We supply rescue services and field medical teams that must fetch wounded people from places no vehicle or crewed helicopter can safely reach.
We want an uncrewed electric multirotor aircraft that carries one casualty in a covered stretcher.

1. We expect to sell 150 aircraft a year.
2. It carries one casualty lying flat, up to 1.8 m tall, with a payload of 150 kg.
3. The casualty is covered against rain and downwash. Medics can look in, and the casualty can open the cover from inside.
4. The covered stretcher comes off without tools and measures at most 2.5 m by 0.75 m, to suit our ambulances.
5. On one charge it flies 15 km out empty and 15 km back loaded, at 65 km/h.
6. Ready to fly without a casualty, it weighs 250 kg.
7. After any single failure of a motor, propeller, controller or their wiring, it can still land with the casualty.
8. It spans at most 6.5 m over the turning rotors, because clearings are small.
9. For the road, its largest part fits within 3.0 m long, 2.0 m wide and 1.8 m high. Two people make it ready to fly in ten minutes. No battery weighs more than 20 kg.
10. A touchdown at 2 m/s with full payload leaves the casualty and stretcher secured.
11. It works in rain and dust, from -20 to +40 °C.
12. No voltage on board exceeds 120 V DC. Ground crew can cut the rotors' power at the aircraft and from a safe distance, without relying on software.
13. The remote pilot sees the landing place by day and night, and keeps contact when hills block direct radio.

## Design

**What has to be lifted**

The target is 250 kg empty and 400 kg with the casualty. My parts tally, cables included, comes to about 286 kg, so I size everything for 436 kg. Six batteries alone are 6 × 16 = 96 kg. For gusts and manoeuvres I ask for 1.8 times hover lift.

**Six corners, two rotors on each**

One wiring fault can silence a whole corner, so the layout must balance without it. Four corners with stacked rotors would allow 2.58 m propellers inside the 6.5 m limit, and would hover on less power. With one corner dead, however, they cannot balance. With six, the opposite corner idles and four carry 436 / 4 = 109 kg each, 1.5 times the normal 73 kg.

Twelve rotors side by side also survive a failure. Within 6.5 m, with 0.2 m between tips, they would be 1.18 m across and total 13.1 m² of disc. That needs twelve arms reaching 2.66 m. Six stacked pairs of 1.7 m propellers give 13.6 m² on six arms of 1.9 m. The span is 3.8 + 1.7 = 5.5 m.

**The casualty rides low**

A stretcher on top would have to be lifted over a deck 1.06 m high. It goes underneath instead, between the skids. It slides in lengthways, since the gap between the legs is shorter than the stretcher. With the lid open, a casualty can also be lifted in from the side, feet first and at a slant between the legs.

The lid sets the body's height. It hinges along one side and opens 68 degrees, which brings its latch bar to 896 mm above ground. The body's underside is at 905 mm. At 70 degrees the heads of the bar's guide screws would stop less than 1 mm below it. At 68 they clear it by 7 mm, and the gas springs could stop 3 mm too long before they touch.

**Torque at each propeller**

I estimate 32 N m at 1,530 rpm in loaded hover. Twelve rotors then take 12 × 32 × 160 rad/s = 61 kW at the shafts, or about 70 kW from the batteries. The direct-drive outrunner is rated at 35 N m and peaks at 65. No gearbox is needed.

- With one corner out, torque rises to 1.5 × 32 = 48 N m. That is above the rating and below the peak, so it is for landing only.
- At 1.8 times lift it is about 60 N m. The pessimistic sum in point 2 would make that almost 66, over the peak, so the thrust stand decides whether the motor needs a longer stack.
- Two 6005 bearings sit 57 mm apart. An estimated 150 N m hub moment loads them with 150 / 0.057 = 2.6 kN, against a static rating of about 6.5 kN each.

The stator sits on a turned aluminium carrier. A steel ring with the magnets turns round it under an aluminium bell, and a moulded fan roofs the bell and pulls air through the winding. Blades are bought carbon pairs that fold on shouldered pins.

**Arms that come off**

Each arm is a 70 × 66 mm carbon tube. Full lift is 1.8 × 713 = 1,283 N at 1.9 m radius. At the root sleeve's end, 0.88 m inboard, this gives 1.13 kN m and 160 MPa, before relief from the pod's weight.

The sleeve slides into two split clamps 150 mm apart. The outer one takes 1,283 × 1,225 / 150 = 10.5 kN. Two pinch screws and a cross pin hold each arm. A blind-mating plug joins the power as the arm goes home, and its keying stops an arm entering a root of the other rotation.

**A body made of two decks**

The clamps stand between two 3 mm aluminium decks. A root moment of 1.38 kN m over 153 mm puts 9 kN into each deck. In flight the upper deck is a ring that all six arms press together, so its openings leave no slender strip. Folded ribs beside the clamps carry the lift as shear, and slotted walls close the sides.

**Stretcher, lid and skids**

The basket is formed HDPE with an aluminium rim tube. Two 70 × 30 × 3 mm rails under the mattress carry the casualty over a 1,776 mm span. At rest each sees 735 × 1,776 / 8 = 163 N m, or 30 MPa.

Four pads drop through the cross beams and take ball-lock pins. The lid switch's lead has a breakaway plug, so nothing needs a tool.

The lid is formed ASA with four polycarbonate windows. It shrinks more than the rim: 72 × 10⁻⁶ × 1,085 × 40 K = 3.1 mm at each end at -20 °C. Its gas-spring lugs clear the basket by 5 mm, and the outer hinges float 2.5 mm each way. One sprung bar hooks the far side, with a handle outside and a knob with a cord inside.

The landing gear has carbon legs, milled feet and bent aluminium skids. Sprung gear would soften a landing, but it adds mass to a budget already overrun.

**Power, and how it stops**

Twenty-four cells in series reach 24 × 4.2 = 101 V, inside the 120 V limit. Six packs hold 6 × 88.8 × 43 = 22.9 kWh. Each feeds common busbars through its own fuse and contactor, and each controller has its own 250 A fuse.

Feeders of 25 mm² run inside the arms and carry 66 A in hover, or 2.6 A/mm². From the arm's root inward, its two drives share a 50 mm² return, which is why I count a whole corner as one failure.

The contactors are normally open. Two separate stop channels feed their coils, each through a contact of the stop button and a relay of the radio stop. Either device opens both channels without the aircraft's control processors.

A mesh radio and a satellite terminal keep contact. A day and thermal camera hangs under the nose boom.

**Making 150 a year**

- Decks, walls, ribs and trays are laser-cut, and most are bent. This needs no tooling, and bends have an inside radius of one thickness.
- Clamps, feet and hubs are milled; most round motor parts are turned.
- Controller cases and fans run to 1,800 a year, which justifies die casting and moulding. Both need draft, and the case needs a slide for each side vent.
- Basket and lid are vacuum formed, then routed and drilled.
- Motors' active parts, controllers, batteries, carbon tubes, blades, gas springs and all electronics but the interlock board are bought.

**Building and servicing it**

The lower deck is populated first: trays, power bay, avionics shelf, arm roots. The upper deck, walls and hatch close it. Landing gear, stretcher and boom follow. Each motor is built on its plate and wired to its controller outside the pod; the feeders have 80 mm of slack for this. Arms, propellers and batteries go on last. The avionics shelf lifts out through the hatch, and four screws release a propeller.

**Check against the brief**

1. 150 a year: the processes suit it, but assembly hours and suppliers' capacity aren't worked out yet.
2. Payload 150 kg: to be tested. Hover torque is 32 of 35 N m by my estimate, and a pessimistic sum gives almost 35, so the first pod goes on a thrust stand. Length is met: 1.8 m fits between the basket's head end and the footrest, 1.81 m apart at the mattress's top.
3. Cover, windows and inside release: provided; sealing to be tested.
4. Stretcher: met, 2.25 × 0.65 m over its fittings, four pins and no tools.
5. Range: to be tested. At an estimated 29 kW empty and 53 kW loaded, 82 × 15 / 65 = 18.9 kWh. The remaining 4 kWh is about 3.4 minutes of loaded hover, a thin reserve that must also cover both take-offs and landings, and that frost or ageing can use up. So packs are loaded warm, and the aircraft takes off from base only if their measured capacity covers the whole trip and a landing reserve. Tests must set that reserve before release.
6. Mass 250 kg: missed, at about 286 kg. Taking out batteries would cost range.
7. Single failure: missed for the flight controller, of which there is only one, for its two signal leads, each of which serves six rotors, and for the interlock board, which carries those leads and feeds the flight controller and the contactors' coils. With a corner out, 48 N m is within the 65 N m peak, but how long motors and controllers stand the heat must be worked out; that landing is to be tested. A lost blade leaves up to 8 kN out of balance, and the arm has yet to be calculated for it.
8. Span: met, 5.5 m.
9. Road size: met, 2.65 × 1.79 × 1.54 m with the arms off. Batteries are 16 kg, met. Ten minutes is to be tested: six arms have 18 screws.
10. Touchdown at 2 m/s: to be tested. I expect 200 to 230 MPa in the floor rails against 240, and a permanent set in the necks of the beams' cheeks, which would then be replaced. Before release those necks must be deepened, or a sum must show that they still hold the stretcher when bent.
11. Weather: to be tested. At -20 °C the lid's clearances are met: 3.1 of 5 mm at its lugs, 2.1 of 2.5 mm at its outer hinges. In the sun at +40 °C the dark lid can pass 70 °C. It then outgrows the rim by 72 × 10⁻⁶ × 714 × 50 K = 2.6 mm at those hinges, more than their float, so before release it needs a light colour or the hinges more float.
12. Voltage: met, 101 V. Stop at the aircraft: missed while the rotors turn, since the button on the upper deck lies inside the ring of propellers. The radio stop must serve then; it depends on a bought receiver, whose maker must show that it stops without software, and is to be tested.
13. Sight and contact: equipment fitted, to be tested.

One more weak spot remains. The lower propellers turn only 0.8 m above ground, so nobody approaches until they stand still.

**To do next**

None of these changes is in the model that follows. All four hold up its release.

1. Point 7: a second flight controller, signal leads that bypass the interlock board and each serve one corner at most, and supplies to the flight controllers and the contactors' coils that no single fault on that board can cut. The changeover has to be worked out so that it is no single failure itself.
2. Point 12: a second stop button in both channels, outside the discs and guarded so that no branch can press it in flight. It adds mass and set-up time.
3. Lower propellers: cameras that show the pilot the ground all round them by day and night, far enough out that he can bring the rotors to a standstill before someone who walks up reaches them.
4. Point 6: a question to the buyer. Is 286 kg acceptable, or how much range may go to save 36 kg?

design.py (build123d, millimetres) builds the pieces and their assembly, and ends with product, the parts list, where each made piece names the folder of its shop programs. Its other words: bodies: what moves as one, the first standing still; joins: how the copies of a body hold; joints: a tree, each at 0 in the pose drawn; stops: copies that meet at the end of a range; loops: pins that close a linkage; springs: their two ends; cables: drawn only; order: each copy with the way it comes from, and how far; show: about six seconds of the product at work; carries: the load of its use; yearly: how many are made in a year; spec: the ratings, loads, sizes and flows of such a product; drives: what moves each axis; tools: tool points with their payload; balances: it walks, flies, swims or balances. Part 1 of 5:

FILE: design.py
"""Casualty evacuation multirotor: six arms, twelve rotors, a covered basket stretcher on skids.

X runs toward the nose boom, Y to the left, Z up. Arm frames have X outward along the arm;
sector frames have X outward through the middle of a wall.
"""
import functools
import math
from collections import namedtuple

from build123d import *


# ---------------------------------------------------------------- body
BODY_Z, BODY_H, BODY_FLAT = 905, 156, 775  # underside, depth, centre to the outside of a wall
ARM_Z = BODY_Z + BODY_H / 2
ARM_ANGLES = [30 + 60 * k for k in range(6)]
SECTOR_ANGLES = [60 * k for k in range(6)]
DECK_T, WALL_T, RIB_T, TUB_T = 3, 1.5, 1.5, 1.5
INNER_H = BODY_H - 2 * DECK_T
DECK_FLAT = BODY_FLAT - WALL_T
DECK_LIP, DECK_LIP_L = 24, 840
WALL_L = 891.5
WALL_SCREW_PITCH, WALL_SCREW_IN = 178, 15
WALL_SCREWS = [WALL_SCREW_PITCH * k for k in range(-2, 3)]
WALL_SCREW_Z = (WALL_SCREW_IN - BODY_H / 2, BODY_H / 2 - WALL_SCREW_IN)
WALL_SLOT_X, WALL_SLOT_W, WALL_SLOT_L, WALL_SLOT_ANGLE = (94, 182, 270), 38, 104, 49
WALL_NOTCH_X, WALL_NOTCH_H = 341, 90
BELLY_FLAT, BELLY_CORNER = 265, 80
HATCH_HOLE_FLAT, HATCH_CORNER, HATCH_FLAT, HATCH_T, HATCH_SCREW_R = 250, 40, 282, 2, (268, 302)  # screws at the flats and the corners
HATCH_LIFT, GASKET_W, GASKET_H = 4, 10, 6  # the hatch seats on its clinch nuts, which limits the gasket's squeeze to a third
SPOKE_HALF = 85  # half the strip of deck along an arm
INNER_WINDOW, OUTER_WINDOW, TOP_WINDOW = (350, 485), (512, 730), (388, 735)
SPOKE_SLOT_R, SPOKE_SLOT = 440, (130, 56)
TOP_SLOTS, TOP_SLOT_W = ((448, 160), (618, 76), (750, 110)), 100  # middle and length of the upper deck's slots between two ribs
PACK_HORN, PACK_PLAY = 20, (3, 1.5)  # in the upper deck: along the pack's radius, and across it
RIB_FROM, RIB_TO, RIB_LIP = 345, 838, 22
RIB_RIVET_R, RIB_RIVET_Y = (365, 470, 575, 700, 790), 71
RIB_WINDOWS = ((425, 110), (570, 130))  # middle, length
RIVET_HOLE, CLINCH_HOLE, RIVET_NUT_D, CLOSE_M8 = 5.1, {5: 6.4, 6: 8.7}, {5: 7, 6: 9}, 8.4
TRAY_FROM, TRAY_TO, TRAY_W, TRAY_LIP = 488, 756, 312, 20
TRAY_RIVETS = [(x, y) for x in (499, 744) for y in (-120, 120)]
PACK_R, PACK = 620, (200, 300, 155)
PACK_Z = DECK_T + RIB_T
PACK_SOCKET, PACK_PLUG, PACK_PLUG_IN = (565, 85), (20, 58, 46), 10
PACK_HANDLE, PACK_LEAD_IN, PACK_LOOP_Z = (130, 35, 12, 24), 4, 240  # handle: clear length and height, bar, width
STRAP_W, STRAP_T = 25, 1.5

# ---------------------------------------------------------------- arms
ARM_REACH, ARM_D, ARM_WALL, ARM_FROM = 1900, 70, 2, 705
CLAMP_R, CLAMP_T, CLAMP_HALF = (675, 825), 12, 58
SLEEVE_D, SLEEVE_PLAY, SLEEVE_BORE, SLEEVE_FROM, SLEEVE_TO = 76, 0.08, 70.4, CLAMP_R[0] - CLAMP_T / 2, 1020
SLEEVE_WAIST, SLEEVE_COLLAR, GLUE_PORTS = 74, (80, 5), (760, 930)  # collar: diameter, length
GUIDE_D, GUIDE_BORE, PLUG_L, PLUG_PIN_R = 12, 9, 30, 692
PLUG_KEYS = {1: 0, -1: 90}  # by the sense of an arm's upper rotor, so that no arm enters a root of the other hand
CLAMP_JAW, CLAMP_PINCH_Y, SLIT = 18, 50, 3
CLAMP_LOW_Y, CLAMP_TOP_Y, RIB_SCREW_Z = (-42, 42), (-42, 17), (-26, -44)
CLAMP_SIDE = [(side, side * z) for side in (-1, 1) for z in RIB_SCREW_Z]  # these screws carry the arm's lift into the ribs
ARM_SOCKET_SCREWS = ((-34, 34), (34, -34))
ARM_CAMERA_AT = (270, 1750)  # arm, place along it

# ---------------------------------------------------------------- pods
POD_REAR, POD_FRONT, POD_HALF_W, POD_HALF_H = -55, 65, 64, 58
PLATE_T, FRONT_T, COLLAR_FLANGE, COLLAR_L, COLLAR_D = 10, 5, 10, 45, 82
PLATE_MID, PLATE_WEB = POD_HALF_H - PLATE_T / 2, 6  # a motor plate is pocketed to its web inside the pod
FRONT_WINDOW = ((54, 82), (104, 46))  # a cross between the nose cover's screws
POD_END_SCREWS = [(y, z) for y in (-44, 44) for z in (-PLATE_MID, PLATE_MID)]
CASE_SCREW_X = (-35, 45)
COLLAR_PINCH, COLLAR_PINCH_Y, COLLAR_LUG, COLLAR_PIN = (23, 37), 48, 14, 28  # measured back from the flange's face
ARM_TO = ARM_REACH + POD_REAR + 5
CASE_H, CASE_WALL, CASE_EDGE, CASE_FLANGE = 45, 2, 6, 3
CASE_BASE, CASE_TOP = (-54, 63, 41), (-50, 40, 38)  # x from, x to, half height, inside the edge radius
FIN_T, FIN_H, FIN_PITCH, FINS, FIN_FROM, FIN_ROOT, VENT_MARGIN = 0.5, 24, 3, 26, -48, 16, 1.5
SINK_T, SINK_W, SINK_LIP, SINK_LEAD_X = 2.5, 87, (10, 5), 42  # lip: length, thickness
SINK_SCREW_DROP, SINK_SCREW_Y = 6, ((-25, 25), (-32, 0, 32))  # at the case's tail and at its nose
NOSE_H, NOSE_WALL, NOSE_EDGE, NOSE_BASE, NOSE_TOP = 23, 2.5, 5, (57, 42), (44, 40)
NOSE_SCREWS = [(x, y) for x in (-35, 35) for y in (-31, 31)]
NOSE_RIBS, NOSE_RIB_PITCH, NOSE_RIB, NOSE_RIB_H, NOSE_RIB_Z = 6, 9, (18, 3.6), 0.7, 9  # down each flank
GREEN_LENS, AMBER_LENS, LENS_T, AMBER_AT = (20, 46), (26, 40), 2, (18, 14)
LAMP, LAMP_HOLE = (14, 2), 6

# ---------------------------------------------------------------- motors: z from the motor plate's face
MOTOR_D, FAN_D = 160, 172
CUP_T, CUP_H, CUP_EDGE, CUP_NECK_D, CUP_NECK_H = 1, 26.5, 2, 102, 8
MOTOR_SCREW_R, SPIGOT_D = 38, 53
INLET_R, INLET_D, INLET_PITCH = 65, 16, 18
PHASE_HOLES, PHASE_HOLE_D, PHASE_LEAD_D = [(x, 58) for x in (-18, 0, 18)], 9, 7.5  # 16 mm2
BEARING_BORE, BEARING_D, BEARING_W, BEARING_SHOULDER, BEARING_Z = 25, 47, 12, 1.8, (1, 58)  # 6005
STATOR_D, STATOR_BORE, STACK_Z, STACK_H, COIL_H, TEETH = 146, 104, 30, 32, 8, 36
MAGNET_BORE, RING_BORE, POLES = 147.4, 154, 42
RING_Z, CARRIER_TOP, BELL_ROOF, BELL_SHOULDER, BELL_SEAT, BELL_TOP = 27.5, 70, 74, 79, 88, 100
CARRIER_FOOT_D, SPOKE_TOP, STATOR_SEAT_H, CARRIER_WINDOW = 89, 36, 24, (SPIGOT_D / 2, 49.5, 10)  # window: inner and outer radius, spoke
BELL_WINDOW, BELL_BOSS_D, BELL_SKIRT_D = (42, 74, 10), 76, 157
FAN_T, VANE_H, VANE_T, VANE_R, VANES, FAN_SCREW_R = 2.5, 10.5, 1.8, (56, 84), 18, 48
SHAFT_HEAD_D, SHAFT_HEAD_H, SHAFT_SEAT_D, RETAINER_D, RETAINER_T = 32, 3, 26, 31.5, 6
RING_PIN_D, RING_PIN_L, RING_PIN_Z = 3, 5, 66.5

# ---------------------------------------------------------------- propellers
PROP_D, PIVOT_R, BUSH_D = 1700, 66, 16
PIVOT_D, PIVOT_THREAD, PIVOT_SEAT, PIVOT_TAIL, PIVOT_HEAD = 12, 10, 5, 6.5, (17, 4)  # head: across flats, height
HUB_L, HUB_W, HUB_BASE, HUB_CAP_T, HUB_BLOCK, HUB_CORNER = 186, 56, 12, 6, 60, 5
HUB_FLOOR, HUB_WALL, HUB_POST = 7, 3, 13  # the block is hollow under the cap, with a post round each screw
HUB_SCREWS = [(x, y) for x in (-18, 18) for y in (-18, 18)]
ROOT_W, ROOT_T, ROOT_L, ROOT_DRAFT, FRICTION_D, FRICTION_T = 56, 14, 48, 2, 50, 2
HUB_H = HUB_BASE + ROOT_T + 2 * FRICTION_T
BLADE_LAND, BLADE_STATIONS, BLADE_CAMBER = 1.3, 40, 0.65  # camber: the mean line's rise, as a share of the thickness
# from the pivot, leading edge, trailing edge, thickness, pitch angle
BLADE_ROWS = [(35, 23, -23, 11, 0), (52, 24, -26, 11.5, 1), (78, 31, -43, 13, 9), (110, 39, -66, 13, 17),
              (150, 44, -79, 12.5, 20), (205, 45, -80, 11.5, 20), (285, 43, -73, 10, 17.5), (380, 39, -63, 8.5, 14),
              (480, 34, -54, 7, 12), (580, 28, -46, 6, 10.5), (665, 21, -40, 5, 9), (725, 13, -37, 4.2, 8.5),
              (762, 0, -36, 3.5, 8), (PROP_D / 2 - PIVOT_R, -20, -35, 2.8, 7.5)]
# arm angle: heading of the upper and of the lower propeller, and the upper one's sense (1 is anticlockwise from above)
ROTORS = {30: (-8, 48, -1), 90: (70, 100, 1), 150: (15, 122, -1), 210: (-25, 12, 1), 270: (-30, -8, -1), 330: (-26, -52, 1)}

# ---------------------------------------------------------------- landing gear
LEG_D, LEG_WALL, LEG_TOP_R, LEG_SPLAY, LEG_RAKE = 55, 2, 850, 23.5, 10.5
SKID_D, SKID_WALL, SKID_KNEE, SKID_TOE, SKID_ANGLE, SKID_BEND = 50, 2, 1096, 298, 45, 160
LEG_TOP = (LEG_TOP_R * math.cos(math.radians(30)), LEG_TOP_R / 2)
LEG_DROP = (BODY_Z - SKID_D / 2) / math.cos(math.radians(LEG_SPLAY))
LEG_LEAN = math.tan(math.radians(LEG_RAKE))
SKID_Y = LEG_TOP[1] + LEG_DROP * math.sin(math.radians(LEG_SPLAY))
FOOT_X = LEG_TOP[0] + LEG_DROP * LEG_LEAN
LEG_SPAN = LEG_DROP / math.cos(math.radians(LEG_RAKE))
LEG_TILT = math.degrees(math.acos((BODY_Z - SKID_D / 2) / LEG_SPAN))
LEG_FROM, LEG_TO = 32, LEG_SPAN - 24  # along the leg, from the skid's axis
LEG_PLATE_T, SOCKET_D, SOCKET_WALL, SOCKET_L, SOCKET_BOLTS = 8, 64, 5, 130, (22, 72)
SOCKET_BORE, SOCKET_DEPTH = 55.4, 116
WELD_LAND = 8  # the leg plate stands this far out from the walls, for the socket's fillet weld
GUSSET_T, GUSSET_H, GUSSET_FROM = 6, 45, 690
SOCKET_FROM = LEG_SPAN - LEG_PLATE_T / math.cos(math.radians(LEG_TILT)) - SOCKET_L
FOOT_T, FOOT_WING_T, FOOT_GAP, FOOT_TOP, FOOT_LOW, FOOT_NECK_U = 34, 12, 0.5, 155, -9, 24
FOOT_SKID_BOLT, FOOT_WING_BOLT, FOOT_WING_W, FOOT_LEG_BOLT, FOOT_EAR = 20, 43, (45, 78), 112, (138, 25)
EAR_SCREW_D = 8  # these screws fix the beams' ends to the legs
BEAM_X = FOOT_X - FOOT_NECK_U
BEAM_W, BEAM_H, BEAM_WALL, BEAM_L, BEAM_Z, CHEEK_T = 80, 30, 2, 1416, 105, 4
CHEEK_HOLES, CHEEK_HOLE_Y, CHEEK_HOLE_PITCH = (26, 26, 24, 22, 18, 16), 690, 47
BEAM_BOLT_Y = [side * y for side in (-1, 1) for y in (200, 390, CHEEK_HOLE_Y - CHEEK_HOLE_PITCH / 2)]
BEAM_SLEEVE_D, BEAM_WINDOW_D = 10, 22
LOCK_PIN_D, LOCK_PIN_GRIP, LOCK_PIN_GAP = 8, 50, 1.2  # the gap under the beam takes its tolerance, its coat and the cheek's play
PAD_IN, PAD_PIN, PAD_PIN_R = 2, (4, 18), 14  # a pad stands in from its beam's middle, so that the lock pin's grip has 1 to spare
CLEAT_Y, CLEAT_W, CLEAT_BOLT_X, CLEAT_T = 318, 66, (-20, 20), 3
RANGER_Y, RANGER_SCREW_Z = 716, (92, 116)

# ---------------------------------------------------------------- basket and lid
BASKET_L, BASKET_W, BASKET_CORNER, SHELL_T, SHELL_DRAFT = 2170, 620, 200, 3, 1
BEAM_TOP, PAD_D, PAD_T, PAD_SPIGOT = BEAM_Z + BEAM_H / 2, 40, 12, 14
BASKET_Z = BEAM_TOP + PAD_T
CORNER_X, CORNER_Y = BASKET_L / 2 - BASKET_CORNER, BASKET_W / 2 - BASKET_CORNER
BILGE_R, LEDGE_R, LEDGE_Z, BILGE_EDGE = 105, 170, 133, 80  # radii from the corner centres
RIM_D, RIM_WALL, RIM_NUT_SINK = 25, 2, 0.9  # the rivet nuts' heads lie below the tube's round
BASKET_H = LEDGE_Z + SHELL_T + RIM_D
RIM_Z = BASKET_H - RIM_D / 2
LIP_SLOPE = math.tan(math.radians(SHELL_DRAFT))
RIM_R = BASKET_CORNER - RIM_D / 2 * LIP_SLOPE - SHELL_T - RIM_D / 2
HANDHOLD_X, HANDHOLD, HANDHOLD_Y = (-672, -283, 283, 672), (130, 19), 270
END_HANDHOLD = (20, 50)  # degrees round each corner, from the basket's end
BASKET_RIB_X, BASKET_RIB_L, BASKET_RIB_W, BASKET_RIB_H, BASKET_RIB_FLANK = (-48, 48), 290, 28, 6, 30
BELT_X, BELT_Z, BELT_W, BELT_T = (-462, -57, 386), 87, 50, 2
BELT_EYE, BELT_EYE_KEY = (22, 3, 12), (2, 16)  # flange, its height, spigot; holes for a pin spanner and their spacing
RAIL_W, RAIL_H, RAIL_WALL, RAIL_L, RAIL_Y = 70, 30, 3, 1840, 110
MATTRESS = (1880, 330, 50)
SEAL_H, SEAL_GAP = 10, 7  # free, and under the shut lid
SWITCH_X, SWITCH, MAGNET_GAP = -700, (32, 24, 7), 3  # on the far side
LID_PLUG, LID_PLUG_IN, LID_SOCKET, LID_SOCKET_AT, LID_SOCKET_FOOT = (12, 34), 10, (18, 28), (22, 10), 2  # diameter, length; beside a cheek's bolt, and off the cheek
LID_Z = BASKET_Z + BASKET_H + SEAL_GAP
LID_H, LID_T, LID_SKIRT, LID_EDGE, LID_TOP, LID_OVER = 241, 2.5, 35, 18, (-790, 596, 162), 1
WINDOW_X, WINDOW_L, WINDOW_Y, WINDOW_W, PANE_T, PANE_LAP = (-460, 330), 340, 245, 72, 2, 12
HINGE_X, HINGE_W, HINGE_SCREW_X, HINGE_OUT, HINGE_LEAF, LID_SCREW_Z = (-714, 0, 714), 56, (-19, 19), 7, 2.5, 19
HINGE_Y, HINGE_Z = -BASKET_W / 2 - HINGE_OUT, LID_Z - SEAL_GAP / 2
HINGE_FLOAT = 2.5  # each way, in the outer hinges: the middle one locates the lid, which grows 2 more than the rim in the sun
LID_OPEN = 68  # the latch guides' heads then clear the body's underside by 7
LATCH_X, LATCH_TRAVEL, LATCH_T, LATCH_W = (-840, 840), 15, 3, 22  # on the far side
KEEPER_D, KEEPER_L, BEAK = 8, 16, 7  # a beak reaches past its keeper's middle: 11 of travel frees it, and 13.5 passes even the head
LATCH_STOP_X, LATCH_ANCHOR_X, LATCH_SLACK = 100, 470, 4  # only one guide ends the travel; the other slots are longer at both ends, for the lid's growth
LATCH_GUIDE_X = (LATCH_STOP_X, -LATCH_STOP_X, LATCH_ANCHOR_X, -LATCH_ANCHOR_X, *LATCH_X)
LATCH_LIFT, LATCH_WASHER, LATCH_GUIDE_L, LATCH_GUIDE_THREAD = 3, 1.6, 4, 18  # lifted off the lid, a hook has 4 of play each way on its keeper
LATCH_HANDLE, LATCH_HANDLE_BAR = (120, 80), 14  # its window
RELEASE_X, SPRING_POST_X, STUD_WINDOW_D, STUD_L = -220, 390, 24, 25  # the patient's knob, and the spring's moving end
LATCH_SPRING, ANCHOR = (1.2, 11, 24, 47), (10, 18)  # wire, outside, coils, free length; an anchor post's diameter and height
LATCH_DROP = LID_Z + LID_SCREW_Z - BASKET_Z - RIM_Z
RIM_SCREW_X = (-420, -140, 140, 420)  # on the far side
STAY_FOOT, STAY_HEAD, STAY_X, STAY_EYE, STAY_TUBE = (-232, 262), (20, 275), 1105, 16, 180  # gas springs: (y, z) of each pivot
STAY_STROKE, STAY_GUIDE, STAY_PISTON = 120, 10, 8  # the shut lid leaves 28 of the stroke unused
CORNER_T, CORNER_SIDE_X, CORNER_END_Y = 4, (832, 870), (-102, -36)
LID_LUG_T, LUG_BACKING_Y, STAY_WASHER = 8, (-90, 0, 90), 1.6
LID_LUG_Y = [y + dy for y in LUG_BACKING_Y for dy in HINGE_SCREW_X]
LUG_REACH, LUG_EDGE = LID_LUG_Y[-1] + 14, 13
LUG_SPACER_T, STAY_FOOT_WASHER = 4, 4  # lugs and gas springs stand clear of the basket in frost, when the lid shrinks more than the rim

# ---------------------------------------------------------------- boom, masts, antennas
BOOM_L, BOOM_T, BOOM_ROOT, BOOM_TIP, BOOM_RISE, BOOM_Z = 354, 2, (104, 124), (36, 44), 4, 920  # (half width, height)
BOOM_PLATE_T, BOOM_BAYS = 6, ((22, 52), (88, 48), (150, 42), (206, 38))  # start and length of each lattice window
HOOD_X, HOOD_H, HOOD_T, HOOD_LAND = (130, 260), 14, 1.5, 4  # along the roof
CAMERA_X, CAMERA_SCREW_X, CAMERA_DROP, CAMERA_D = 300, (-16, 16), 50, 46
DECK_STUD, MAST_STUD = (808, 95), (798, 98)  # in an arm's frame: where the folding antennas and the mast stand
MAST_D, MAST_WALL, MAST_L, CONE_H, CONE_SEAT, PUCK = 22, 2.5, 582, 35, 14, (85, 22)
MAST_FOOT_D, MAST_FOOT_WALL, MAST_FOOT_L = 31.75, 4.76, 370  # 1 1/4 x 3/16 inch tube
MAST_Z, MAST_LEAD_Z, MAST_LEAD_D = DECK_T + 3, 60, 8  # above the body's underside: the mast stands on the lower deck
FOLD_OFFSET, FOLD_Z, FOLD_L = 22, 25, 185
WHIPS = ((30, 570, 0, -1), (150, 635, 0, -1), (270, 770, 36, 1), (150, 540, 36, 1))  # arm, place on the deck, up or down
STOP_AT, KEY_AT = (210, 560), (330, 560)  # arm, place along it

# ---------------------------------------------------------------- power and avionics bay
TUB_FLAT, TUB_H, TUB_WALL_L, TUB_RIVET_R, TUB_RIVET_PAIR = 325, 145, 366, 305, (312, 50)
TUB_CORNER_LEG, TUB_CORNER_H = 30, 136
FLOOR_Z = DECK_T + TUB_T
BAY_SEAL_W, BAY_SEAL_GRIP, BAY_SEAL_BULB = 8, 9, 7
GROMMETS, GROMMET_HOLE = ((0, 78), (-125, 72)), 46  # for an arm and for a pack: across a wall, above the body's underside
FEEDER_D, BRANCH_D = 12, 8.5  # 50 and 25 mm2 silicone cable
FEEDER_Y, PACK_DATA_WAY = 7, 13  # in a pack's grommet
BRANCH_WAY, RETURN_WAY = (12, -5), -13  # in an arm's grommet
GROMMET_PLACES = ((0, 14), (7, 12), (-7, 12), (14, 6), (-14, 6), (0, 4))  # for thin leads, above an arm's feeders
LUG_SIZES = {"Lug 50 M8": (8, 20, 3.5, 14, 40), "Lug 50 M6": (6, 20, 3.5, 14, 40), "Lug 25 M6": (6, 14, 3, 10, 30),  # screw, palm, its thickness, barrel, reach
             "Lug 16 M6": (6, 12, 2.5, 8.5, 26), "Ring terminal M8": (8, 15, 1, 6, 24), "Ring terminal M6": (6, 12, 1, 6, 24)}
SPRING_WASHER_T, LUG_LIFT = 0.5, 0.2  # a lug's barrel stands this far off its seat
TERMINAL_LEADS = ((6, 0), (-3, 5))
CONTACTOR_R, CONTACTOR_H, CONTACTOR_POLE, CONTACTOR_FOOT = 194, 56, 14, 20
BUS_T, PLUS_RING, MINUS_RING, MINUS_POST_H = 4, (92, 116), (49, 75), 25
FUSE_R, FUSE_Y, FUSE_PITCH, FUSE_T = 103, 15, 62, 1.5
MINUS_R, MINUS_POST_ANGLES, MINUS_SPREAD, PACK_LUG_TURN = 62, (0, 120, 240), 12, 15
SHELF_R, SHELF_T, SHELF_RIM, SHELF_EDGE, SHELF_RIB_Y, SHELF_RIB_T = 240, 1.5, 25, 4, 62, 2  # it lifts out through the hatch
SHELF_LEG_ANGLES, SHELF_LEG_W, SHELF_LEG_H, SHELF_LEG_T = [46 + a for a in SECTOR_ANGLES], 60, 85, 3
SHELF_LEG_FOOT, SHELF_LEG_TOP, SHELF_LEG_HOLE_Y = (306, 292, 278), (240, 222, 208), (-20, 20)  # radii of each flat's ends, with its holes between
SHELF_Z = FLOOR_Z + SHELF_LEG_H + SHELF_T
BOARD, BOARD_AT, BOARD_HOLES, BOARD_LIFT = (190, 116, 1.6), (0, -126), [(x, y) for x in (-89, 89) for y in (-52, 52)], 8 - SHELF_T
BOARD_PLUGS = {**{f"arm {k + 1}": (14 * k - 74, 51) for k in range(6)}, **{f"pack {k + 1}": (12 * k + 15, 51) for k in range(6)},
               **{f"contactor {k + 1}": (24 * k - 64, -51) for k in range(6)},
               "upper rotors": (-58, 30), "lower rotors": (-24, 30), "navigation": (6, 36), "rangefinder": (24, 36), "lid": (40, 36),
               "supply 1": (87, 37), "supply 2": (87, 25), "radio": (87, 11), "stop A": (87, -5), "stop B": (87, -18), "relay A": (73, -50), "relay B": (87, -34),
               "stop receiver": (-87, -28), "precharge": (-87, 0), "bus": (-87, 28)}
UNIT_SCREW_Y = (-18, 18)
UNITS = {"converter 1": (150, 0), "converter 2": (-150, 0), "computer": (0, 110), "radio": (10, 190), "stop receiver": (-125, 115), "precharge": (125, 115)}
CONVERTER, COMPUTER, RADIO, AUTOPILOT, DAMPER_T = (60, 110, 24), (120, 80, 30), (80, 56, 20), (90, 56, 24), 6
RECEIVER, PRECHARGE = (64, 56, 22), (60, 56, 22)
TERMINAL, TERMINAL_FEET = (298, 259, 38), [(x, y) for x in (-110, 110) for y in (-90, 90)]

# ---------------------------------------------------------------- shared features
PITCH = {3: 0.5, 4: 0.7, 5: 0.8, 6: 1, 8: 1.25, 10: 1.5}
TAP_DRILL = {3: 2.5, 4: 3.3, 5: 4.2, 6: 5, 8: 6.8, 10: 8.5}
CLEAR = {3: 3.4, 4: 4.5, 5: 5.5, 6: 6.6, 8: 9, 10: 11}
ON_FLOOR = (Align.CENTER, Align.CENTER, Align.MIN)
HANGING = (Align.CENTER, Align.CENTER, Align.MAX)
DOWN, UP = (0, 0, -1), (0, 0, 1)
Drilling = namedtuple("Drilling", "at along d depth tapped", defaults=[False])


def sin(degrees):
    return math.sin(math.radians(degrees))


def cos(degrees):
    return math.cos(math.radians(degrees))


def tan(degrees):
    return math.tan(math.radians(degrees))


def turned(x, y, degrees):
    return x * cos(degrees) - y * sin(degrees), x * sin(degrees) + y * cos(degrees)


def around(points, angles):
    return [turned(x, y, a) for a in angles for x, y in points]


def facing(at, normal, x_dir=None):
    return Plane(origin=at, z_dir=normal, x_dir=x_dir).location


def hole_at(seat, d, depth, tapped=False):
    return Drilling(tuple(seat.position), tuple(-Plane(seat).z_dir), d, depth, tapped)


def drilled(holes):
    """The room that drills and taps leave: a thread at its major diameter, the tap drill three pitches deeper."""
    rooms = []
    for hole in holes:
        core = TAP_DRILL[hole.d] / 2 if hole.tapped else hole.d / 2
        depth = hole.depth + 3 * PITCH[hole.d] if hole.tapped else hole.depth
        step = [(hole.d / 2, hole.depth), (core, hole.depth)] if hole.tapped else []
        section = Wire.make_polygon([(r, 0, z) for r, z in [(0, -1), (hole.d / 2, -1), *step, (core, depth), (0, depth + 0.6 * core)]])
        rooms.append(facing(hole.at, hole.along) * Solid.revolve(Face(section), 360, Axis.Z))
    return rooms


def polygon(points, radius=0):
    """A closed outline; a point with a third number has a corner radius of its own."""
    with BuildSketch() as outline:
        Polygon(*[p[:2] for p in points], align=None)
        for p in points:
            if r := p[2] if len(p) > 2 else radius:
                fillet(outline.vertices().sort_by_distance((*p[:2], 0))[0], r)
    face = outline.face()
    return face if face.normal_at().Z > 0 else -face


def both_sides(points):
    """Half an outline, completed across the X axis."""
    return [*points, *[(p[0], -p[1], *p[2:]) for p in reversed(points) if p[1]]]


def turning(section):
    """A turned part from its half section, (radius, z)."""
    with BuildPart() as part:
        with BuildSketch(Plane.XZ):
            add(polygon(section))
        revolve(axis=Axis.Z)
    return part.part


def strip(middle, thickness):
    """The section of a bent sheet from its middle line; the inside radius is one thickness."""
    with BuildSketch() as section:
        with BuildLine():
            FilletPolyline(*middle, radius=1.5 * thickness)
        trace(line_width=thickness)
    return section.sketch


def flange(start, end, height, thickness):
    """A square edge flange that rises from the edge start-end of a sheet lying on z = 0, left of that edge."""
    edge = Vector(*end) - Vector(*start)
    with BuildPart() as lip:
        with BuildSketch(Plane(origin=end, x_dir=(edge.Y, -edge.X), z_dir=-edge)):
            add(strip([(-1, thickness / 2), (1.5 * thickness, thickness / 2), (1.5 * thickness, height)], thickness))
        extrude(amount=edge.length)
    return lip.part


def rounded_hull(points, radius, base=0):
    """The faceted body round some points, its edges of one radius, cut off square at z = base."""
    with BuildPart() as body:
        ConvexPolyhedron(points)
        offset(amount=radius, kind=Kind.ARC)
        split(bisect_by=Plane.XY.offset(base), keep=Keep.TOP)
    return body.part


def spoke_windows(inner, outer, spoke, radius):
    """Six windows between spokes that lie at 0, 60, ... degrees."""
    with BuildSketch() as windows:
        Circle(outer)
        Circle(inner, mode=Mode.SUBTRACT)
        with PolarLocations(outer / 2, 6):
            Rectangle(outer + 2, spoke, mode=Mode.SUBTRACT)
        fillet(windows.vertices(), radius)
    return windows.sketch


# ================================================================ body
def window_half(x):
    return x * tan(30) - SPOKE_HALF / cos(30)


def deck_window(near, far, radius):
    """The opening between two arms' strips of deck."""
    return polygon(both_sides([(x, window_half(x)) for x in (near, far)]), radius)


def deck(holes):
    """A hexagonal deck, its outer face on z = 0, with six lips that carry the walls."""
    edge = DECK_FLAT - 2 * DECK_T
    with BuildPart() as plate:
        with BuildSketch():
            RegularPolygon(edge, 6, major_radius=False, rotation=30)
            add(holes, mode=Mode.SUBTRACT)
            with Locations(around([(r, s * RIB_RIVET_Y) for r in RIB_RIVET_R for s in (-1, 1)], ARM_ANGLES)):
                Circle(RIVET_HOLE / 2, mode=Mode.SUBTRACT)
        extrude(amount=DECK_T)
        with PolarLocations(0, 6):
            add(flange((edge, -DECK_LIP_L / 2), (edge, DECK_LIP_L / 2), DECK_LIP, DECK_T))
        with Locations([Rot(0, 0, a) * facing((DECK_FLAT, y, WALL_SCREW_IN), (1, 0, 0)) for a in SECTOR_ANGLES for y in WALL_SCREWS]):
            Cylinder(CLINCH_HOLE[5] / 2, 3 * DECK_T, mode=Mode.SUBTRACT)
    return plate.part


def hexagon(flat, corner):
    with BuildSketch() as outline:
        RegularPolygon(flat, 6, major_radius=False, rotation=30)
        fillet(outline.vertices(), corner)
    return outline.sketch


MAST_AT, ANTENNA_STUDS = turned(*MAST_STUD, ARM_ANGLES[0]), [turned(DECK_STUD[0], s * DECK_STUD[1], a) for a, s in ((150, 1), (210, -1))]
SHELF_RIVETS, SHELF_SCREWS = (around([(flat[1], y) for y in SHELF_LEG_HOLE_Y], SHELF_LEG_ANGLES) for flat in (SHELF_LEG_FOOT, SHELF_LEG_TOP))
TUB_RIVETS = around([(TUB_RIVET_R, 0)], SECTOR_ANGLES) + around([(TUB_RIVET_PAIR[0], s * TUB_RIVET_PAIR[1]) for s in (-1, 1)], ARM_ANGLES)
TOP_WHIPS = [turned(r, y, a) for a, r, y, way in WHIPS if way > 0]
HATCH_SCREWS = around([(HATCH_SCREW_R[0], 0)], SECTOR_ANGLES) + around([(HATCH_SCREW_R[1], 0)], ARM_ANGLES)


def make_lower_deck():
    with BuildSketch() as holes:
        add(hexagon(BELLY_FLAT, BELLY_CORNER))
        with PolarLocations(0, 6):
            add(deck_window(*INNER_WINDOW, 25))
            add(deck_window(*OUTER_WINDOW, 30))
        with PolarLocations(SPOKE_SLOT_R, 6, start_angle=30):
            SlotOverall(*SPOKE_SLOT)
        with Locations(around([(r, y) for r in CLAMP_R for y in CLAMP_LOW_Y], ARM_ANGLES) + [MAST_AT]):
            Circle(CLEAR[6] / 2)
        with Locations(around(TRAY_RIVETS, SECTOR_ANGLES) + TUB_RIVETS + SHELF_RIVETS):
            Circle(RIVET_HOLE / 2)
        with Locations([turned(r, y, a) for a, r, y, way in WHIPS if way < 0]):
            Circle(CLEAR[6] / 2)
    return deck(holes.sketch)


def pack_window():
    """The upper deck's opening between two arms. Four horns locate the pack's corners; no slender strip lies in the ring."""
    back, front, side = PACK_R - PACK[0] / 2 - PACK_PLAY[0], PACK_R + PACK[0] / 2 + PACK_PLAY[0], PACK[1] / 2 + PACK_PLAY[1]
    (near, far), horn = TOP_WINDOW, PACK_HORN

    def on_spoke(x, radius):
        return x, window_half(x), radius

    inner = [on_spoke(back - horn, 12), (back - horn, side - horn, 8), (back, side - horn, 8), (back, side, 4), (back + horn, side, 8), on_spoke(back + horn, 12)]
    outer = [(far, side + horn, 12), (front - horn, side + horn, 8), (front - horn, side, 8), (front, side, 4), (front, side - horn, 8), (far, side - 2 * horn, 20)]
    return polygon(both_sides([on_spoke(near, 20), *inner, on_spoke(far, 40), *outer]))


def make_upper_deck():  # in flight it is the ring that the six arms press together
    with BuildSketch() as holes:
        add(hexagon(HATCH_HOLE_FLAT, HATCH_CORNER))
        with PolarLocations(0, 6):
            add(pack_window())
        for r, length in TOP_SLOTS:
            with PolarLocations(r, 6, start_angle=30):
                RectangleRounded(length, TOP_SLOT_W, 20)
        with Locations(TOP_WHIPS):
            Circle(TOP_SLOT_W / 4, mode=Mode.SUBTRACT)  # a land for each antenna
        with Locations(HATCH_SCREWS):
            Circle(CLINCH_HOLE[6] / 2)
        with Locations(around([(r, y) for r in CLAMP_R for y in CLAMP_TOP_Y], ARM_ANGLES)):
            Circle(CLEAR[6] / 2)
        with Locations(around([(r, CLAMP_PINCH_Y) for r in CLAMP_R], ARM_ANGLES)):
            Circle(6)  # the key reaches the pinch screws here
        with PolarLocations(CLAMP_R[1], 6, start_angle=30):
            Circle(CLEAR[8] / 2)
        with Locations(ANTENNA_STUDS):
            Circle(8.25)
        with Locations(MAST_AT):
            Circle(MAST_FOOT_D / 2 + 0.15)
        with Locations(TOP_WHIPS):
            Circle(CLEAR[6] / 2)
        with Locations([turned(r, 0, a) for a, r in (STOP_AT, KEY_AT)]):
            Circle(11.2)  # IEC 60947-5-1 mounting hole, 22
    with BuildPart() as plate:
        add(mirror(deck(holes.sketch), Plane.XY, mode=Mode.PRIVATE))
    return plate.part


def make_wall():
    with BuildPart() as wall:
        with BuildSketch():
            RectangleRounded(WALL_L, BODY_H, 2)
            add(polygon([(-68, -43), (68, -43), (0, 38)], 13), mode=Mode.SUBTRACT)
            for side in (-1, 1):
                with Locations([(side * x, 0) for x in WALL_SLOT_X]):
                    SlotOverall(WALL_SLOT_L, WALL_SLOT_W, rotation=-side * WALL_SLOT_ANGLE, mode=Mode.SUBTRACT)
                with Locations((side * WALL_L / 2, 0)):
                    SlotOverall(WALL_L - 2 * WALL_NOTCH_X, WALL_NOTCH_H, mode=Mode.SUBTRACT)
            with GridLocations(WALL_SCREW_PITCH, BODY_H - 2 * WALL_SCREW_IN, len(WALL_SCREWS), 2):
                Circle(CLEAR[5] / 2, mode=Mode.SUBTRACT)
        extrude(amount=WALL_T)
    return wall.part


def make_rib():  # a channel beside the arm clamps
    top, mid = (INNER_H - RIB_T) / 2, RIB_T / 2
    with BuildPart() as rib:
        with BuildSketch(Plane.YZ.offset(RIB_FROM)):
            add(strip([(RIB_LIP, top), (mid, top), (mid, -top), (RIB_LIP, -top)], RIB_T))
        extrude(amount=RIB_TO - RIB_FROM)
        with BuildSketch(Plane.XZ):
            for middle, length in RIB_WINDOWS:
                with Locations((middle, 0)):
                    RectangleRounded(length, 96, 30)
            with Locations([(r, z) for r in CLAMP_R for z in RIB_SCREW_Z]):
                Circle(CLOSE_M8 / 2)
        extrude(amount=-RIB_T, mode=Mode.SUBTRACT)
        with Locations([(r, RIB_RIVET_Y - CLAMP_HALF) for r in RIB_RIVET_R]):
            Cylinder(RIVET_HOLE / 2, BODY_H, mode=Mode.SUBTRACT)
    return rib.part


def make_tray():
    side, mid = (TRAY_W - RIB_T) / 2, RIB_T / 2
    with BuildPart() as tray:
        with BuildSketch(Plane.YZ.offset(TRAY_FROM)):
            add(strip([(-side, TRAY_LIP), (-side, mid), (side, mid), (side, TRAY_LIP)], RIB_T))
        extrude(amount=TRAY_TO - TRAY_FROM)
        with BuildSketch():
            with Locations((PACK_R, 0)):
                with GridLocations(0, 70, 1, 4):
                    RectangleRounded(165, 50, 8)
                with GridLocations(PACK[0] + 3, 0, 2, 1):
                    RectangleRounded(5, STRAP_W + 5, 2)
            with Locations(TRAY_RIVETS):
                Circle(RIVET_HOLE / 2)
        extrude(amount=RIB_T, mode=Mode.SUBTRACT)
    return tray.part


CONTACTOR_SCREWS = around([(CONTACTOR_R, y) for y in (-CONTACTOR_FOOT, CONTACTOR_FOOT)], SECTOR_ANGLES)
FUSE_POSTS = around([(FUSE_R + FUSE_PITCH, side * FUSE_Y) for side in (-1, 1)], ARM_ANGLES)
MINUS_POSTS = around([(MINUS_R, 0)], MINUS_POST_ANGLES)


def make_bay_tub():  # its floor is the belly panel, and braces the lower deck
    edge = TUB_FLAT - 2 * TUB_T
    with BuildPart() as tub:
        with BuildSketch():
            RegularPolygon(edge, 6, major_radius=False)
            with Locations(TUB_RIVETS + SHELF_RIVETS):
                Circle(RIVET_HOLE / 2, mode=Mode.SUBTRACT)
            with Locations(CONTACTOR_SCREWS):
                Circle(CLEAR[5] / 2, mode=Mode.SUBTRACT)
            with Locations(FUSE_POSTS + MINUS_POSTS):
                Circle(CLEAR[6] / 2, mode=Mode.SUBTRACT)
        extrude(amount=TUB_T)
        with PolarLocations(0, 6, start_angle=30):
            add(flange((edge, -TUB_WALL_L / 2), (edge, TUB_WALL_L / 2), TUB_H, TUB_T))
        with Locations([Rot(0, 0, a) * facing((TUB_FLAT, y, z - DECK_T), (1, 0, 0)) for a in ARM_ANGLES for y, z in GROMMETS]):
            Cylinder(GROMMET_HOLE / 2, 4 * TUB_T, mode=Mode.SUBTRACT)
    return tub.part


def make_tub_corner():  # closes a corner of the tub; the gap at its foot drains the bay and vents the barometers
    leg, mid = TUB_CORNER_LEG, TUB_T / 2
    with BuildPart() as corner:
        with BuildSketch(Plane.XZ):
            add(strip([(-leg, mid), (0, mid), (leg * cos(60), mid + leg * sin(60))], TUB_T))
        extrude(amount=TUB_CORNER_H)
    return corner.part


def make_hatch():  # braces the upper deck
    with BuildPart() as hatch:
        with BuildSketch():
            add(hexagon(HATCH_FLAT, 50))
            with Locations(HATCH_SCREWS):
                Circle(CLEAR[6] / 2, mode=Mode.SUBTRACT)
            with Locations(TERMINAL_FEET):
                Circle(CLEAR[5] / 2, mode=Mode.SUBTRACT)
            Circle(GROMMET_HOLE / 2, mode=Mode.SUBTRACT)
        extrude(amount=HATCH_T)
    return hatch.part


SHELF_HOLES = [Drilling((x, y, SHELF_T), DOWN, d, SHELF_T + 1) for d, places in (
    (CLEAR[5], SHELF_SCREWS), (CLEAR[4], [(x, y + dy) for x, y in UNITS.values() for dy in UNIT_SCREW_Y]),
    (4.2, [(BOARD_AT[0] + x, BOARD_AT[1] + y) for x, y in BOARD_HOLES])) for x, y in places]


def shelf_line(inset):
    """The shelf's outside, or a line that far inside it."""
    return [(0, inset), (SHELF_R - inset, inset, SHELF_EDGE + SHELF_T - inset), (SHELF_R - inset, SHELF_T + SHELF_RIM)]


def make_shelf():  # carries the avionics above the busbars; with its rim, ribs and legs it rings at 95 Hz, and the blades pass at 41 to 73
    with BuildPart() as shelf:
        add(turning(shelf_line(0) + shelf_line(SHELF_T)[::-1]))
        add(drilled(SHELF_HOLES), mode=Mode.SUBTRACT)
    return shelf.part


def make_shelf_rib():  # one on each side of the flight controller, from rim to rim
    end, heel = math.sqrt((SHELF_R - SHELF_T) ** 2 - (SHELF_RIB_Y + SHELF_RIB_T / 2) ** 2), SHELF_EDGE + 1
    half = [(end - heel, 0), (end, heel), (end, SHELF_RIM)]
    with BuildPart() as rib:
        with BuildSketch():
            add(polygon([*half, *[(-x, y) for x, y in reversed(half)]]))
        extrude(amount=SHELF_RIB_T)
    return rib.part


def make_shelf_leg():  # reaches out past the tub's free floor, to where the lower deck backs it
    mid = SHELF_LEG_T / 2
    with BuildPart() as leg:
        with BuildSketch(Plane.XZ):
            add(strip([(r, mid) for r in SHELF_LEG_FOOT[::2]] + [(r, SHELF_LEG_H - mid) for r in SHELF_LEG_TOP[::2]], SHELF_LEG_T))
        extrude(amount=SHELF_LEG_W / 2, both=True)
        for r, d in ((SHELF_LEG_FOOT[1], RIVET_HOLE), (SHELF_LEG_TOP[1], CLINCH_HOLE[5])):
            with Locations([(r, y) for y in SHELF_LEG_HOLE_Y]):
                Hole(d / 2)
    return leg.part


PLUS_TERMINALS = around([(FUSE_R, side * FUSE_Y) for side in (-1, 1)], ARM_ANGLES)
MINUS_ANGLES = [a + side * MINUS_SPREAD for a in ARM_ANGLES for side in (-1, 1)]  # a pack's lug, and then an arm's
MINUS_TERMINALS = around([(MINUS_R, 0)], MINUS_ANGLES)

def make_plus_bus():  # each pack feeds the arm beside it, so the ring carries only their difference
    pole = CONTACTOR_R - CONTACTOR_POLE
    with BuildPart() as bus:
        with BuildSketch():
            Circle(PLUS_RING[1])
            with PolarLocations(pole / 2, 6):
                SlotCenterToCenter(pole, 24)
            Circle(PLUS_RING[0], mode=Mode.SUBTRACT)
            with PolarLocations(pole, 6):
                Circle(CLEAR[8] / 2, mode=Mode.SUBTRACT)
            with Locations(PLUS_TERMINALS):
                Circle(CLINCH_HOLE[6] / 2, mode=Mode.SUBTRACT)
        extrude(amount=BUS_T)
    return bus.part


def make_minus_bus():
    with BuildPart() as bus:
        with BuildSketch():
            Circle(MINUS_RING[1])
            Circle(MINUS_RING[0], mode=Mode.SUBTRACT)
            with Locations(MINUS_POSTS):
                Circle(CLEAR[6] / 2, mode=Mode.SUBTRACT)
            with Locations(MINUS_TERMINALS):
                Circle(CLINCH_HOLE[6] / 2, mode=Mode.SUBTRACT)
        extrude(amount=BUS_T)
    return bus.part


def make_board():  # shares out the two 12 V supplies, feeds the contactors through the stops, and gives each controller a lead of its own
    with BuildPart() as board:
        with BuildSketch():
            Rectangle(*BOARD[:2])
            with Locations(BOARD_HOLES):
                Circle(1.6, mode=Mode.SUBTRACT)
        extrude(amount=BOARD[2])
    return board.part


# ================================================================ boom
BOOM_EDGE = Vector(BOOM_L, BOOM_TIP[0] - BOOM_ROOT[0])
BOOM_SIDE = Plane(origin=(0, BOOM_ROOT[0]), x_dir=BOOM_EDGE, z_dir=(BOOM_EDGE.Y, -BOOM_EDGE.X)).offset(-2 * BOOM_T)  # outside of the left cheek
BOOM_CREST = [(BOOM_ROOT[1] * tan(BOOM_RISE), BOOM_ROOT[1]), (BOOM_EDGE.length, BOOM_TIP[1])]
BOOM_CORNERS = [BOOM_SIDE.from_local_coords(p) for p in BOOM_CREST]
BOOM_ROOF_L = math.hypot((BOOM_CORNERS[1] - BOOM_CORNERS[0]).X, (BOOM_CORNERS[1] - BOOM_CORNERS[0]).Z)
BOOM_ROOF_FALL = math.degrees(math.asin((BOOM_ROOT[1] - BOOM_TIP[1]) / BOOM_ROOF_L))


def lattice(low, high, bar):
    """Two rows of windows between the edges low(x) and high(x)."""
    with BuildSketch() as windows:
        for start, length in BOOM_BAYS:
            a, b = start, start + length
            middle = [(low(x) + high(x)) / 2 for x in (a, b)]
            add(polygon([(a, low(a)), (b, low(b)), (b, middle[1] - bar / 2), (a, middle[0] - bar / 2)], 4))
            add(polygon([(a, middle[0] + bar / 2), (b, middle[1] + bar / 2), (b, high(b)), (a, high(a))], 4))
    return windows.sketch


def boom_half(x):
    return BOOM_ROOT[0] + BOOM_EDGE.Y * x / BOOM_L - 12


def make_boom():
    def crest(x):
        return BOOM_ROOT[1] + (BOOM_TIP[1] - BOOM_ROOT[1]) * x / BOOM_L - 12

    with BuildPart() as boom:
        with BuildSketch():
            add(polygon([(0, 0), (BOOM_L, 0), (BOOM_L, BOOM_TIP[0]), (0, BOOM_ROOT[0])]))
        extrude(amount=BOOM_T)
        add(flange((BOOM_L, BOOM_TIP[0]), (0, BOOM_ROOT[0]), 3 * BOOM_T, BOOM_T))
        with BuildSketch(BOOM_SIDE):
            add(polygon([(0, 3 * BOOM_T), (BOOM_EDGE.length, 3 * BOOM_T), *reversed(BOOM_CREST)]))
            add(lattice(lambda x: 14, crest, 12), mode=Mode.SUBTRACT)
            with Locations((285, 32)):
                SlotOverall(40, 12, mode=Mode.SUBTRACT)
        extrude(amount=BOOM_T)
        mirror(about=Plane.XZ)
        with BuildSketch():
            add(lattice(lambda x: -boom_half(x), boom_half, 14))
            with Locations([(CAMERA_X + x, 0) for x in CAMERA_SCREW_X]):
                Circle(CLEAR[4] / 2)
            with Locations((CAMERA_X, 0)):
                Circle(6)
        extrude(amount=BOOM_T, mode=Mode.SUBTRACT)
    return boom.part


def make_boom_roof():
    with BuildPart() as roof:
        with BuildSketch():
            add(polygon(both_sides([(0, BOOM_CORNERS[0].Y - 0.5), (BOOM_ROOF_L, BOOM_CORNERS[1].Y - 0.5)])))
            add(lattice(lambda x: -boom_half(x), boom_half, 14), mode=Mode.SUBTRACT)
            with Locations((CAMERA_X - 3, 0)):
                SlotOverall(62, 20, mode=Mode.SUBTRACT)  # lets the driver reach the camera's screws
        extrude(amount=BOOM_T)
    return roof.part


def make_boom_hood():  # the low cover on the roof; drawn lying on its back
    root, tip = BOOM_CORNERS[0].Y, BOOM_CORNERS[1].Y
    near, far = [(x, root + (tip - root) * x / BOOM_ROOF_L - HOOD_LAND - 2 * HOOD_T) for x in HOOD_X]
    with BuildPart() as hood:
        with BuildSketch():
            add(polygon([(near[0], 0), (far[0], 0), far, near]))
        extrude(amount=HOOD_T)
        add(flange(far, near, HOOD_H, HOOD_T))
        mirror(about=Plane.XZ)
    return hood.part


def make_boom_plate():
    screw = BODY_H / 2 - WALL_SCREW_IN
    with BuildPart() as plate:
        with BuildSketch():
            RectangleRounded(2 * WALL_SCREW_PITCH + 26, BODY_H, 10)
            with Locations((0, -2)):
                RectangleRounded(170, 86, 20, mode=Mode.SUBTRACT)
            with GridLocations(2 * WALL_SCREW_PITCH + 26, 0, 2, 1):
                RectangleRounded(130, 90, 30, mode=Mode.SUBTRACT)
            with GridLocations(2 * WALL_SCREW_PITCH, 2 * screw, 2, 2):
                Circle(CLEAR[5] / 2, mode=Mode.SUBTRACT)
            with GridLocations(0, 2 * screw, 1, 2):
                Circle(6, mode=Mode.SUBTRACT)  # clears the wall's middle screws
        extrude(amount=BOOM_PLATE_T)
    return plate.part


# ================================================================ mast
MAST_BORE, MAST_PLUG_R = MAST_D / 2 + 0.15, MAST_D / 2 - MAST_WALL - 0.15  # room for the adhesive
MAST_PLUG_OUTSIDE = [(MAST_PLUG_R - 0.5, 25), (MAST_PLUG_R, 24), (MAST_PLUG_R, 0), (MAST_FOOT_D / 2, 0), (MAST_FOOT_D / 2, DECK_T - MAST_Z)]
MAST_PLUG_HOLE = Drilling((0, 0, DECK_T - MAST_Z), UP, 6, 12, True)
MAST_HOLES = [Drilling((-MAST_D / 2, 0, MAST_LEAD_Z - MAST_Z), (1, 0, 0), MAST_LEAD_D, 5)]
MAST_FOOT_HOLES = [Drilling((-MAST_FOOT_D / 2, 0, MAST_LEAD_Z - MAST_Z), (1, 0, 0), MAST_LEAD_D, MAST_FOOT_WALL + 3)]  # a pin lines it up with the mast's while they are bonded
CONE_FLOOR = CONE_SEAT + 3
CONE_OUTSIDE = [(14, 0), (14, 8), (32, CONE_H - 3), (32, CONE_H)]
CONE_HOLLOW = [(29, CONE_H), (29, CONE_H - 3.5), (18, CONE_FLOOR), (MAST_LEAD_D / 2, CONE_FLOOR)]
CONE_SOCKET = [(MAST_LEAD_D / 2, CONE_SEAT), (MAST_BORE, CONE_SEAT), (MAST_BORE, 0.5), (MAST_BORE + 0.5, 0)]


def make_mast_foot():  # sleeves the mast from the lower deck up through the upper one, so that it rings at 90 Hz; the blades pass at 41 to 51 in hover, and 73 at most
    return tube(MAST_FOOT_D, MAST_FOOT_WALL, 0, MAST_FOOT_L, MAST_FOOT_HOLES)


def make_mast_plug():  # one screw holds it on the lower deck
    with BuildPart() as plug:
        add(turning([(0, MAST_PLUG_OUTSIDE[0][1]), *MAST_PLUG_OUTSIDE, (0, MAST_PLUG_OUTSIDE[-1][1])]))
        add(drilled([MAST_PLUG_HOLE]), mode=Mode.SUBTRACT)
    return plug.part


def make_mast_cone():  # hollow, to keep the mast's top light
    return turning(CONE_OUTSIDE + CONE_HOLLOW + CONE_SOCKET)


def tube(d, wall, start, end, holes=()):
    with BuildPart() as pipe:
        with BuildSketch(Plane.XY.offset(start)):
            Circle(d / 2)
            Circle(d / 2 - wall, mode=Mode.SUBTRACT)
        extrude(amount=end - start)
        if holes:
            add(drilled(holes), mode=Mode.SUBTRACT)
    return pipe.part


def make_mast():
    return tube(MAST_D, MAST_WALL, 0, MAST_L, MAST_HOLES)


# ================================================================ arms: their pieces lie along Z, Y up
ROOT_CLAMP_HOLES = [
    *[Drilling((y, -INNER_H / 2, 0), (0, 1, 0), 6, 16, True) for y in CLAMP_LOW_Y],
    *[Drilling((y, INNER_H / 2, 0), (0, -1, 0), 6, 16, True) for y in CLAMP_TOP_Y],
    *[Drilling((side * CLAMP_HALF, z, 0), (-side, 0, 0), 8, 12, True) for side, z in CLAMP_SIDE],
    Drilling((CLAMP_PINCH_Y, CLAMP_JAW, 0), (0, -1, 0), CLEAR[6], CLAMP_JAW - 1.5),
    Drilling((CLAMP_PINCH_Y, -SLIT / 2, 0), (0, -1, 0), 6, 14, True),
    Drilling((0, INNER_H / 2, 0), (0, -1, 0), 8.2, INNER_H / 2),
    Drilling((0, -INNER_H / 2, 0), (0, 1, 0), 8, 42, True),
    *[Drilling((y, z, -CLAMP_T / 2), UP, 4, CLAMP_T + 2, True) for y, z in ARM_SOCKET_SCREWS]]


def root_clamp_windows():
    with BuildSketch() as windows:
        with Locations((0, -57)):
            RectangleRounded(64, 20, 5)
        with Locations((-11, 57)):
            RectangleRounded(42, 20, 5)
    return windows.sketch


def root_clamp_outline():
    top = INNER_H / 2
    with BuildSketch() as outline:
        add(polygon([(-CLAMP_HALF, -top), (CLAMP_HALF, -top), (CLAMP_HALF, CLAMP_JAW - 1), (CLAMP_HALF - 1, CLAMP_JAW, 0), (42, CLAMP_JAW, 5),
                     (28, 40, 5), (28, top), (-CLAMP_HALF, top)]))
        Circle(SLEEVE_D / 2, mode=Mode.SUBTRACT)
        add(root_clamp_windows(), mode=Mode.SUBTRACT)
    return outline.face()


def make_root_clamp():  # the jaw above the slit is free of deck and rib, and squeezes the sleeve
    with BuildPart() as clamp:
        extrude(root_clamp_outline(), amount=CLAMP_T / 2, both=True)
        mouths = clamp.edges().filter_by(GeomType.CIRCLE).filter_by(lambda e: e.radius > 30)
        chamfer(mouths, 0.5)
        with Locations((CLAMP_HALF, 0)):
            Box(CLAMP_HALF, SLIT, CLAMP_T, mode=Mode.SUBTRACT)
        add(drilled(ROOT_CLAMP_HOLES), mode=Mode.SUBTRACT)
    return clamp.part


SLEEVE_R, SLEEVE_STOP, SLEEVE_LAND = (SLEEVE_D - SLEEVE_PLAY) / 2, CLAMP_R[1] + CLAMP_T / 2, CLAMP_T + 1
SLEEVE_ROOT = [(SLEEVE_R - 1, SLEEVE_FROM), (SLEEVE_R, SLEEVE_FROM + 2), (SLEEVE_R, SLEEVE_FROM + SLEEVE_LAND), (SLEEVE_WAIST / 2, SLEEVE_FROM + SLEEVE_LAND + 4),
               (SLEEVE_WAIST / 2, SLEEVE_STOP - SLEEVE_LAND - 4), (SLEEVE_R, SLEEVE_STOP - SLEEVE_LAND), (SLEEVE_R, SLEEVE_STOP), (SLEEVE_COLLAR[0] / 2, SLEEVE_STOP)]
SLEEVE_TIP = [(SLEEVE_COLLAR[0] / 2, SLEEVE_STOP + SLEEVE_COLLAR[1]), (SLEEVE_WAIST / 2, SLEEVE_STOP + SLEEVE_COLLAR[1] + 12), (SLEEVE_WAIST / 2, SLEEVE_TO - 0.4),
              (SLEEVE_WAIST / 2 - 0.4, SLEEVE_TO)]
SLEEVE_MOUTH = [(SLEEVE_BORE / 2 + 0.6, SLEEVE_TO), (SLEEVE_BORE / 2, SLEEVE_TO - 2)]
SLEEVE_HOLES = [Drilling((0, SLEEVE_D / 2, CLAMP_R[1]), (0, -1, 0), CLOSE_M8, SLEEVE_D + 1),
                Drilling((0, SLEEVE_WAIST / 2, PLUG_PIN_R), (0, -1, 0), RING_PIN_D, 4),
                *[Drilling((SLEEVE_WAIST / 2, 0, r), (-1, 0, 0), 3, 4) for r in GLUE_PORTS]]


def make_arm_sleeve():  # loose on its waist until both lands enter their clamps together; its collar lines up the cross hole
    with BuildPart() as sleeve:
        add(turning([(SLEEVE_BORE / 2, SLEEVE_FROM), *SLEEVE_ROOT, *SLEEVE_TIP, *SLEEVE_MOUTH]))
        add(drilled(SLEEVE_HOLES), mode=Mode.SUBTRACT)
    return sleeve.part


def make_arm_tube():
    guide = Drilling((0, ARM_D / 2, CLAMP_R[1]), (0, -1, 0), GUIDE_D + 0.1, ARM_D + 1)
    pod_pin = Drilling((-ARM_D / 2, 0, ARM_REACH + POD_REAR - COLLAR_PIN), (1, 0, 0), 6.2, 6)
    return tube(ARM_D, ARM_WALL, ARM_FROM, ARM_TO, [guide, pod_pin])


GUIDE_L = ARM_D - 1


def make_pin_guide():  # leads the cross pin through the arm, and keeps the feeders from it
    return bush(GUIDE_D, GUIDE_BORE, -GUIDE_L / 2, GUIDE_L / 2)


# ================================================================ pods
POD_CLAMP_HOLES = [
    *[Drilling((COLLAR_PINCH_Y, COLLAR_LUG, -z), (0, -1, 0), CLEAR[6], COLLAR_LUG - 1.5) for z in COLLAR_PINCH],
    *[Drilling((COLLAR_PINCH_Y, -COLLAR_LUG, -z), (0, 1, 0), 6, COLLAR_LUG + 1, True) for z in COLLAR_PINCH],
    Drilling((-COLLAR_D / 2, 0, -COLLAR_PIN), (1, 0, 0), 6, 9, True)]


def pod_end_outline():
    with BuildSketch() as outline:
        RectangleRounded(2 * POD_HALF_W, 2 * POD_HALF_H, 8)
        with Locations(POD_END_SCREWS):
            Circle(CLEAR[5] / 2, mode=Mode.SUBTRACT)
    return outline.face()


def collar_outline():
    with BuildSketch() as outline:
        Circle(COLLAR_D / 2)
        with Locations((COLLAR_PINCH_Y - 12, 0)):
            RectangleRounded(40, 2 * COLLAR_LUG, 2)
        fillet(outline.vertices().filter_by(lambda v: abs(abs(v.Y) - COLLAR_LUG) < 0.01 and v.X < COLLAR_D / 2), 6.5)
    return outline.face()


def make_pod_clamp():
    with BuildPart() as clamp:
        extrude(pod_end_outline(), amount=-COLLAR_FLANGE)
        extrude(collar_outline(), amount=-COLLAR_L)
        Hole(ARM_D / 2)
        chamfer(clamp.edges().filter_by(GeomType.CIRCLE).filter_by(lambda e: abs(e.radius - ARM_D / 2) < 0.01), 0.5)
        with Locations((POD_HALF_W, 0)):
            Box(POD_HALF_W, SLIT, COLLAR_L, align=HANGING, mode=Mode.SUBTRACT)
        add(drilled(POD_CLAMP_HOLES), mode=Mode.SUBTRACT)
    return clamp.part


FRONT_PLATE_HOLES = [*[Drilling((x, y, FRONT_T), DOWN, 4, FRONT_T + 2, True) for x, y in NOSE_SCREWS],
                     *[Drilling((x, y, FRONT_T), DOWN, CLEAR[5], FRONT_T + 1) for x, y in POD_END_SCREWS]]


def make_front_plate():
    with BuildPart() as plate:
        with BuildSketch():
            add(pod_end_outline())
            for size in FRONT_WINDOW:
                RectangleRounded(*size, 10, mode=Mode.SUBTRACT)
        extrude(amount=FRONT_T)
        add(drilled(FRONT_PLATE_HOLES), mode=Mode.SUBTRACT)
    return plate.part


MOTOR_SCREWS = around([(MOTOR_SCREW_R, 0)], SECTOR_ANGLES)
MOTOR_BASE_HOLES = [(CLEAR[6], MOTOR_SCREWS), (PHASE_HOLE_D, PHASE_HOLES)]
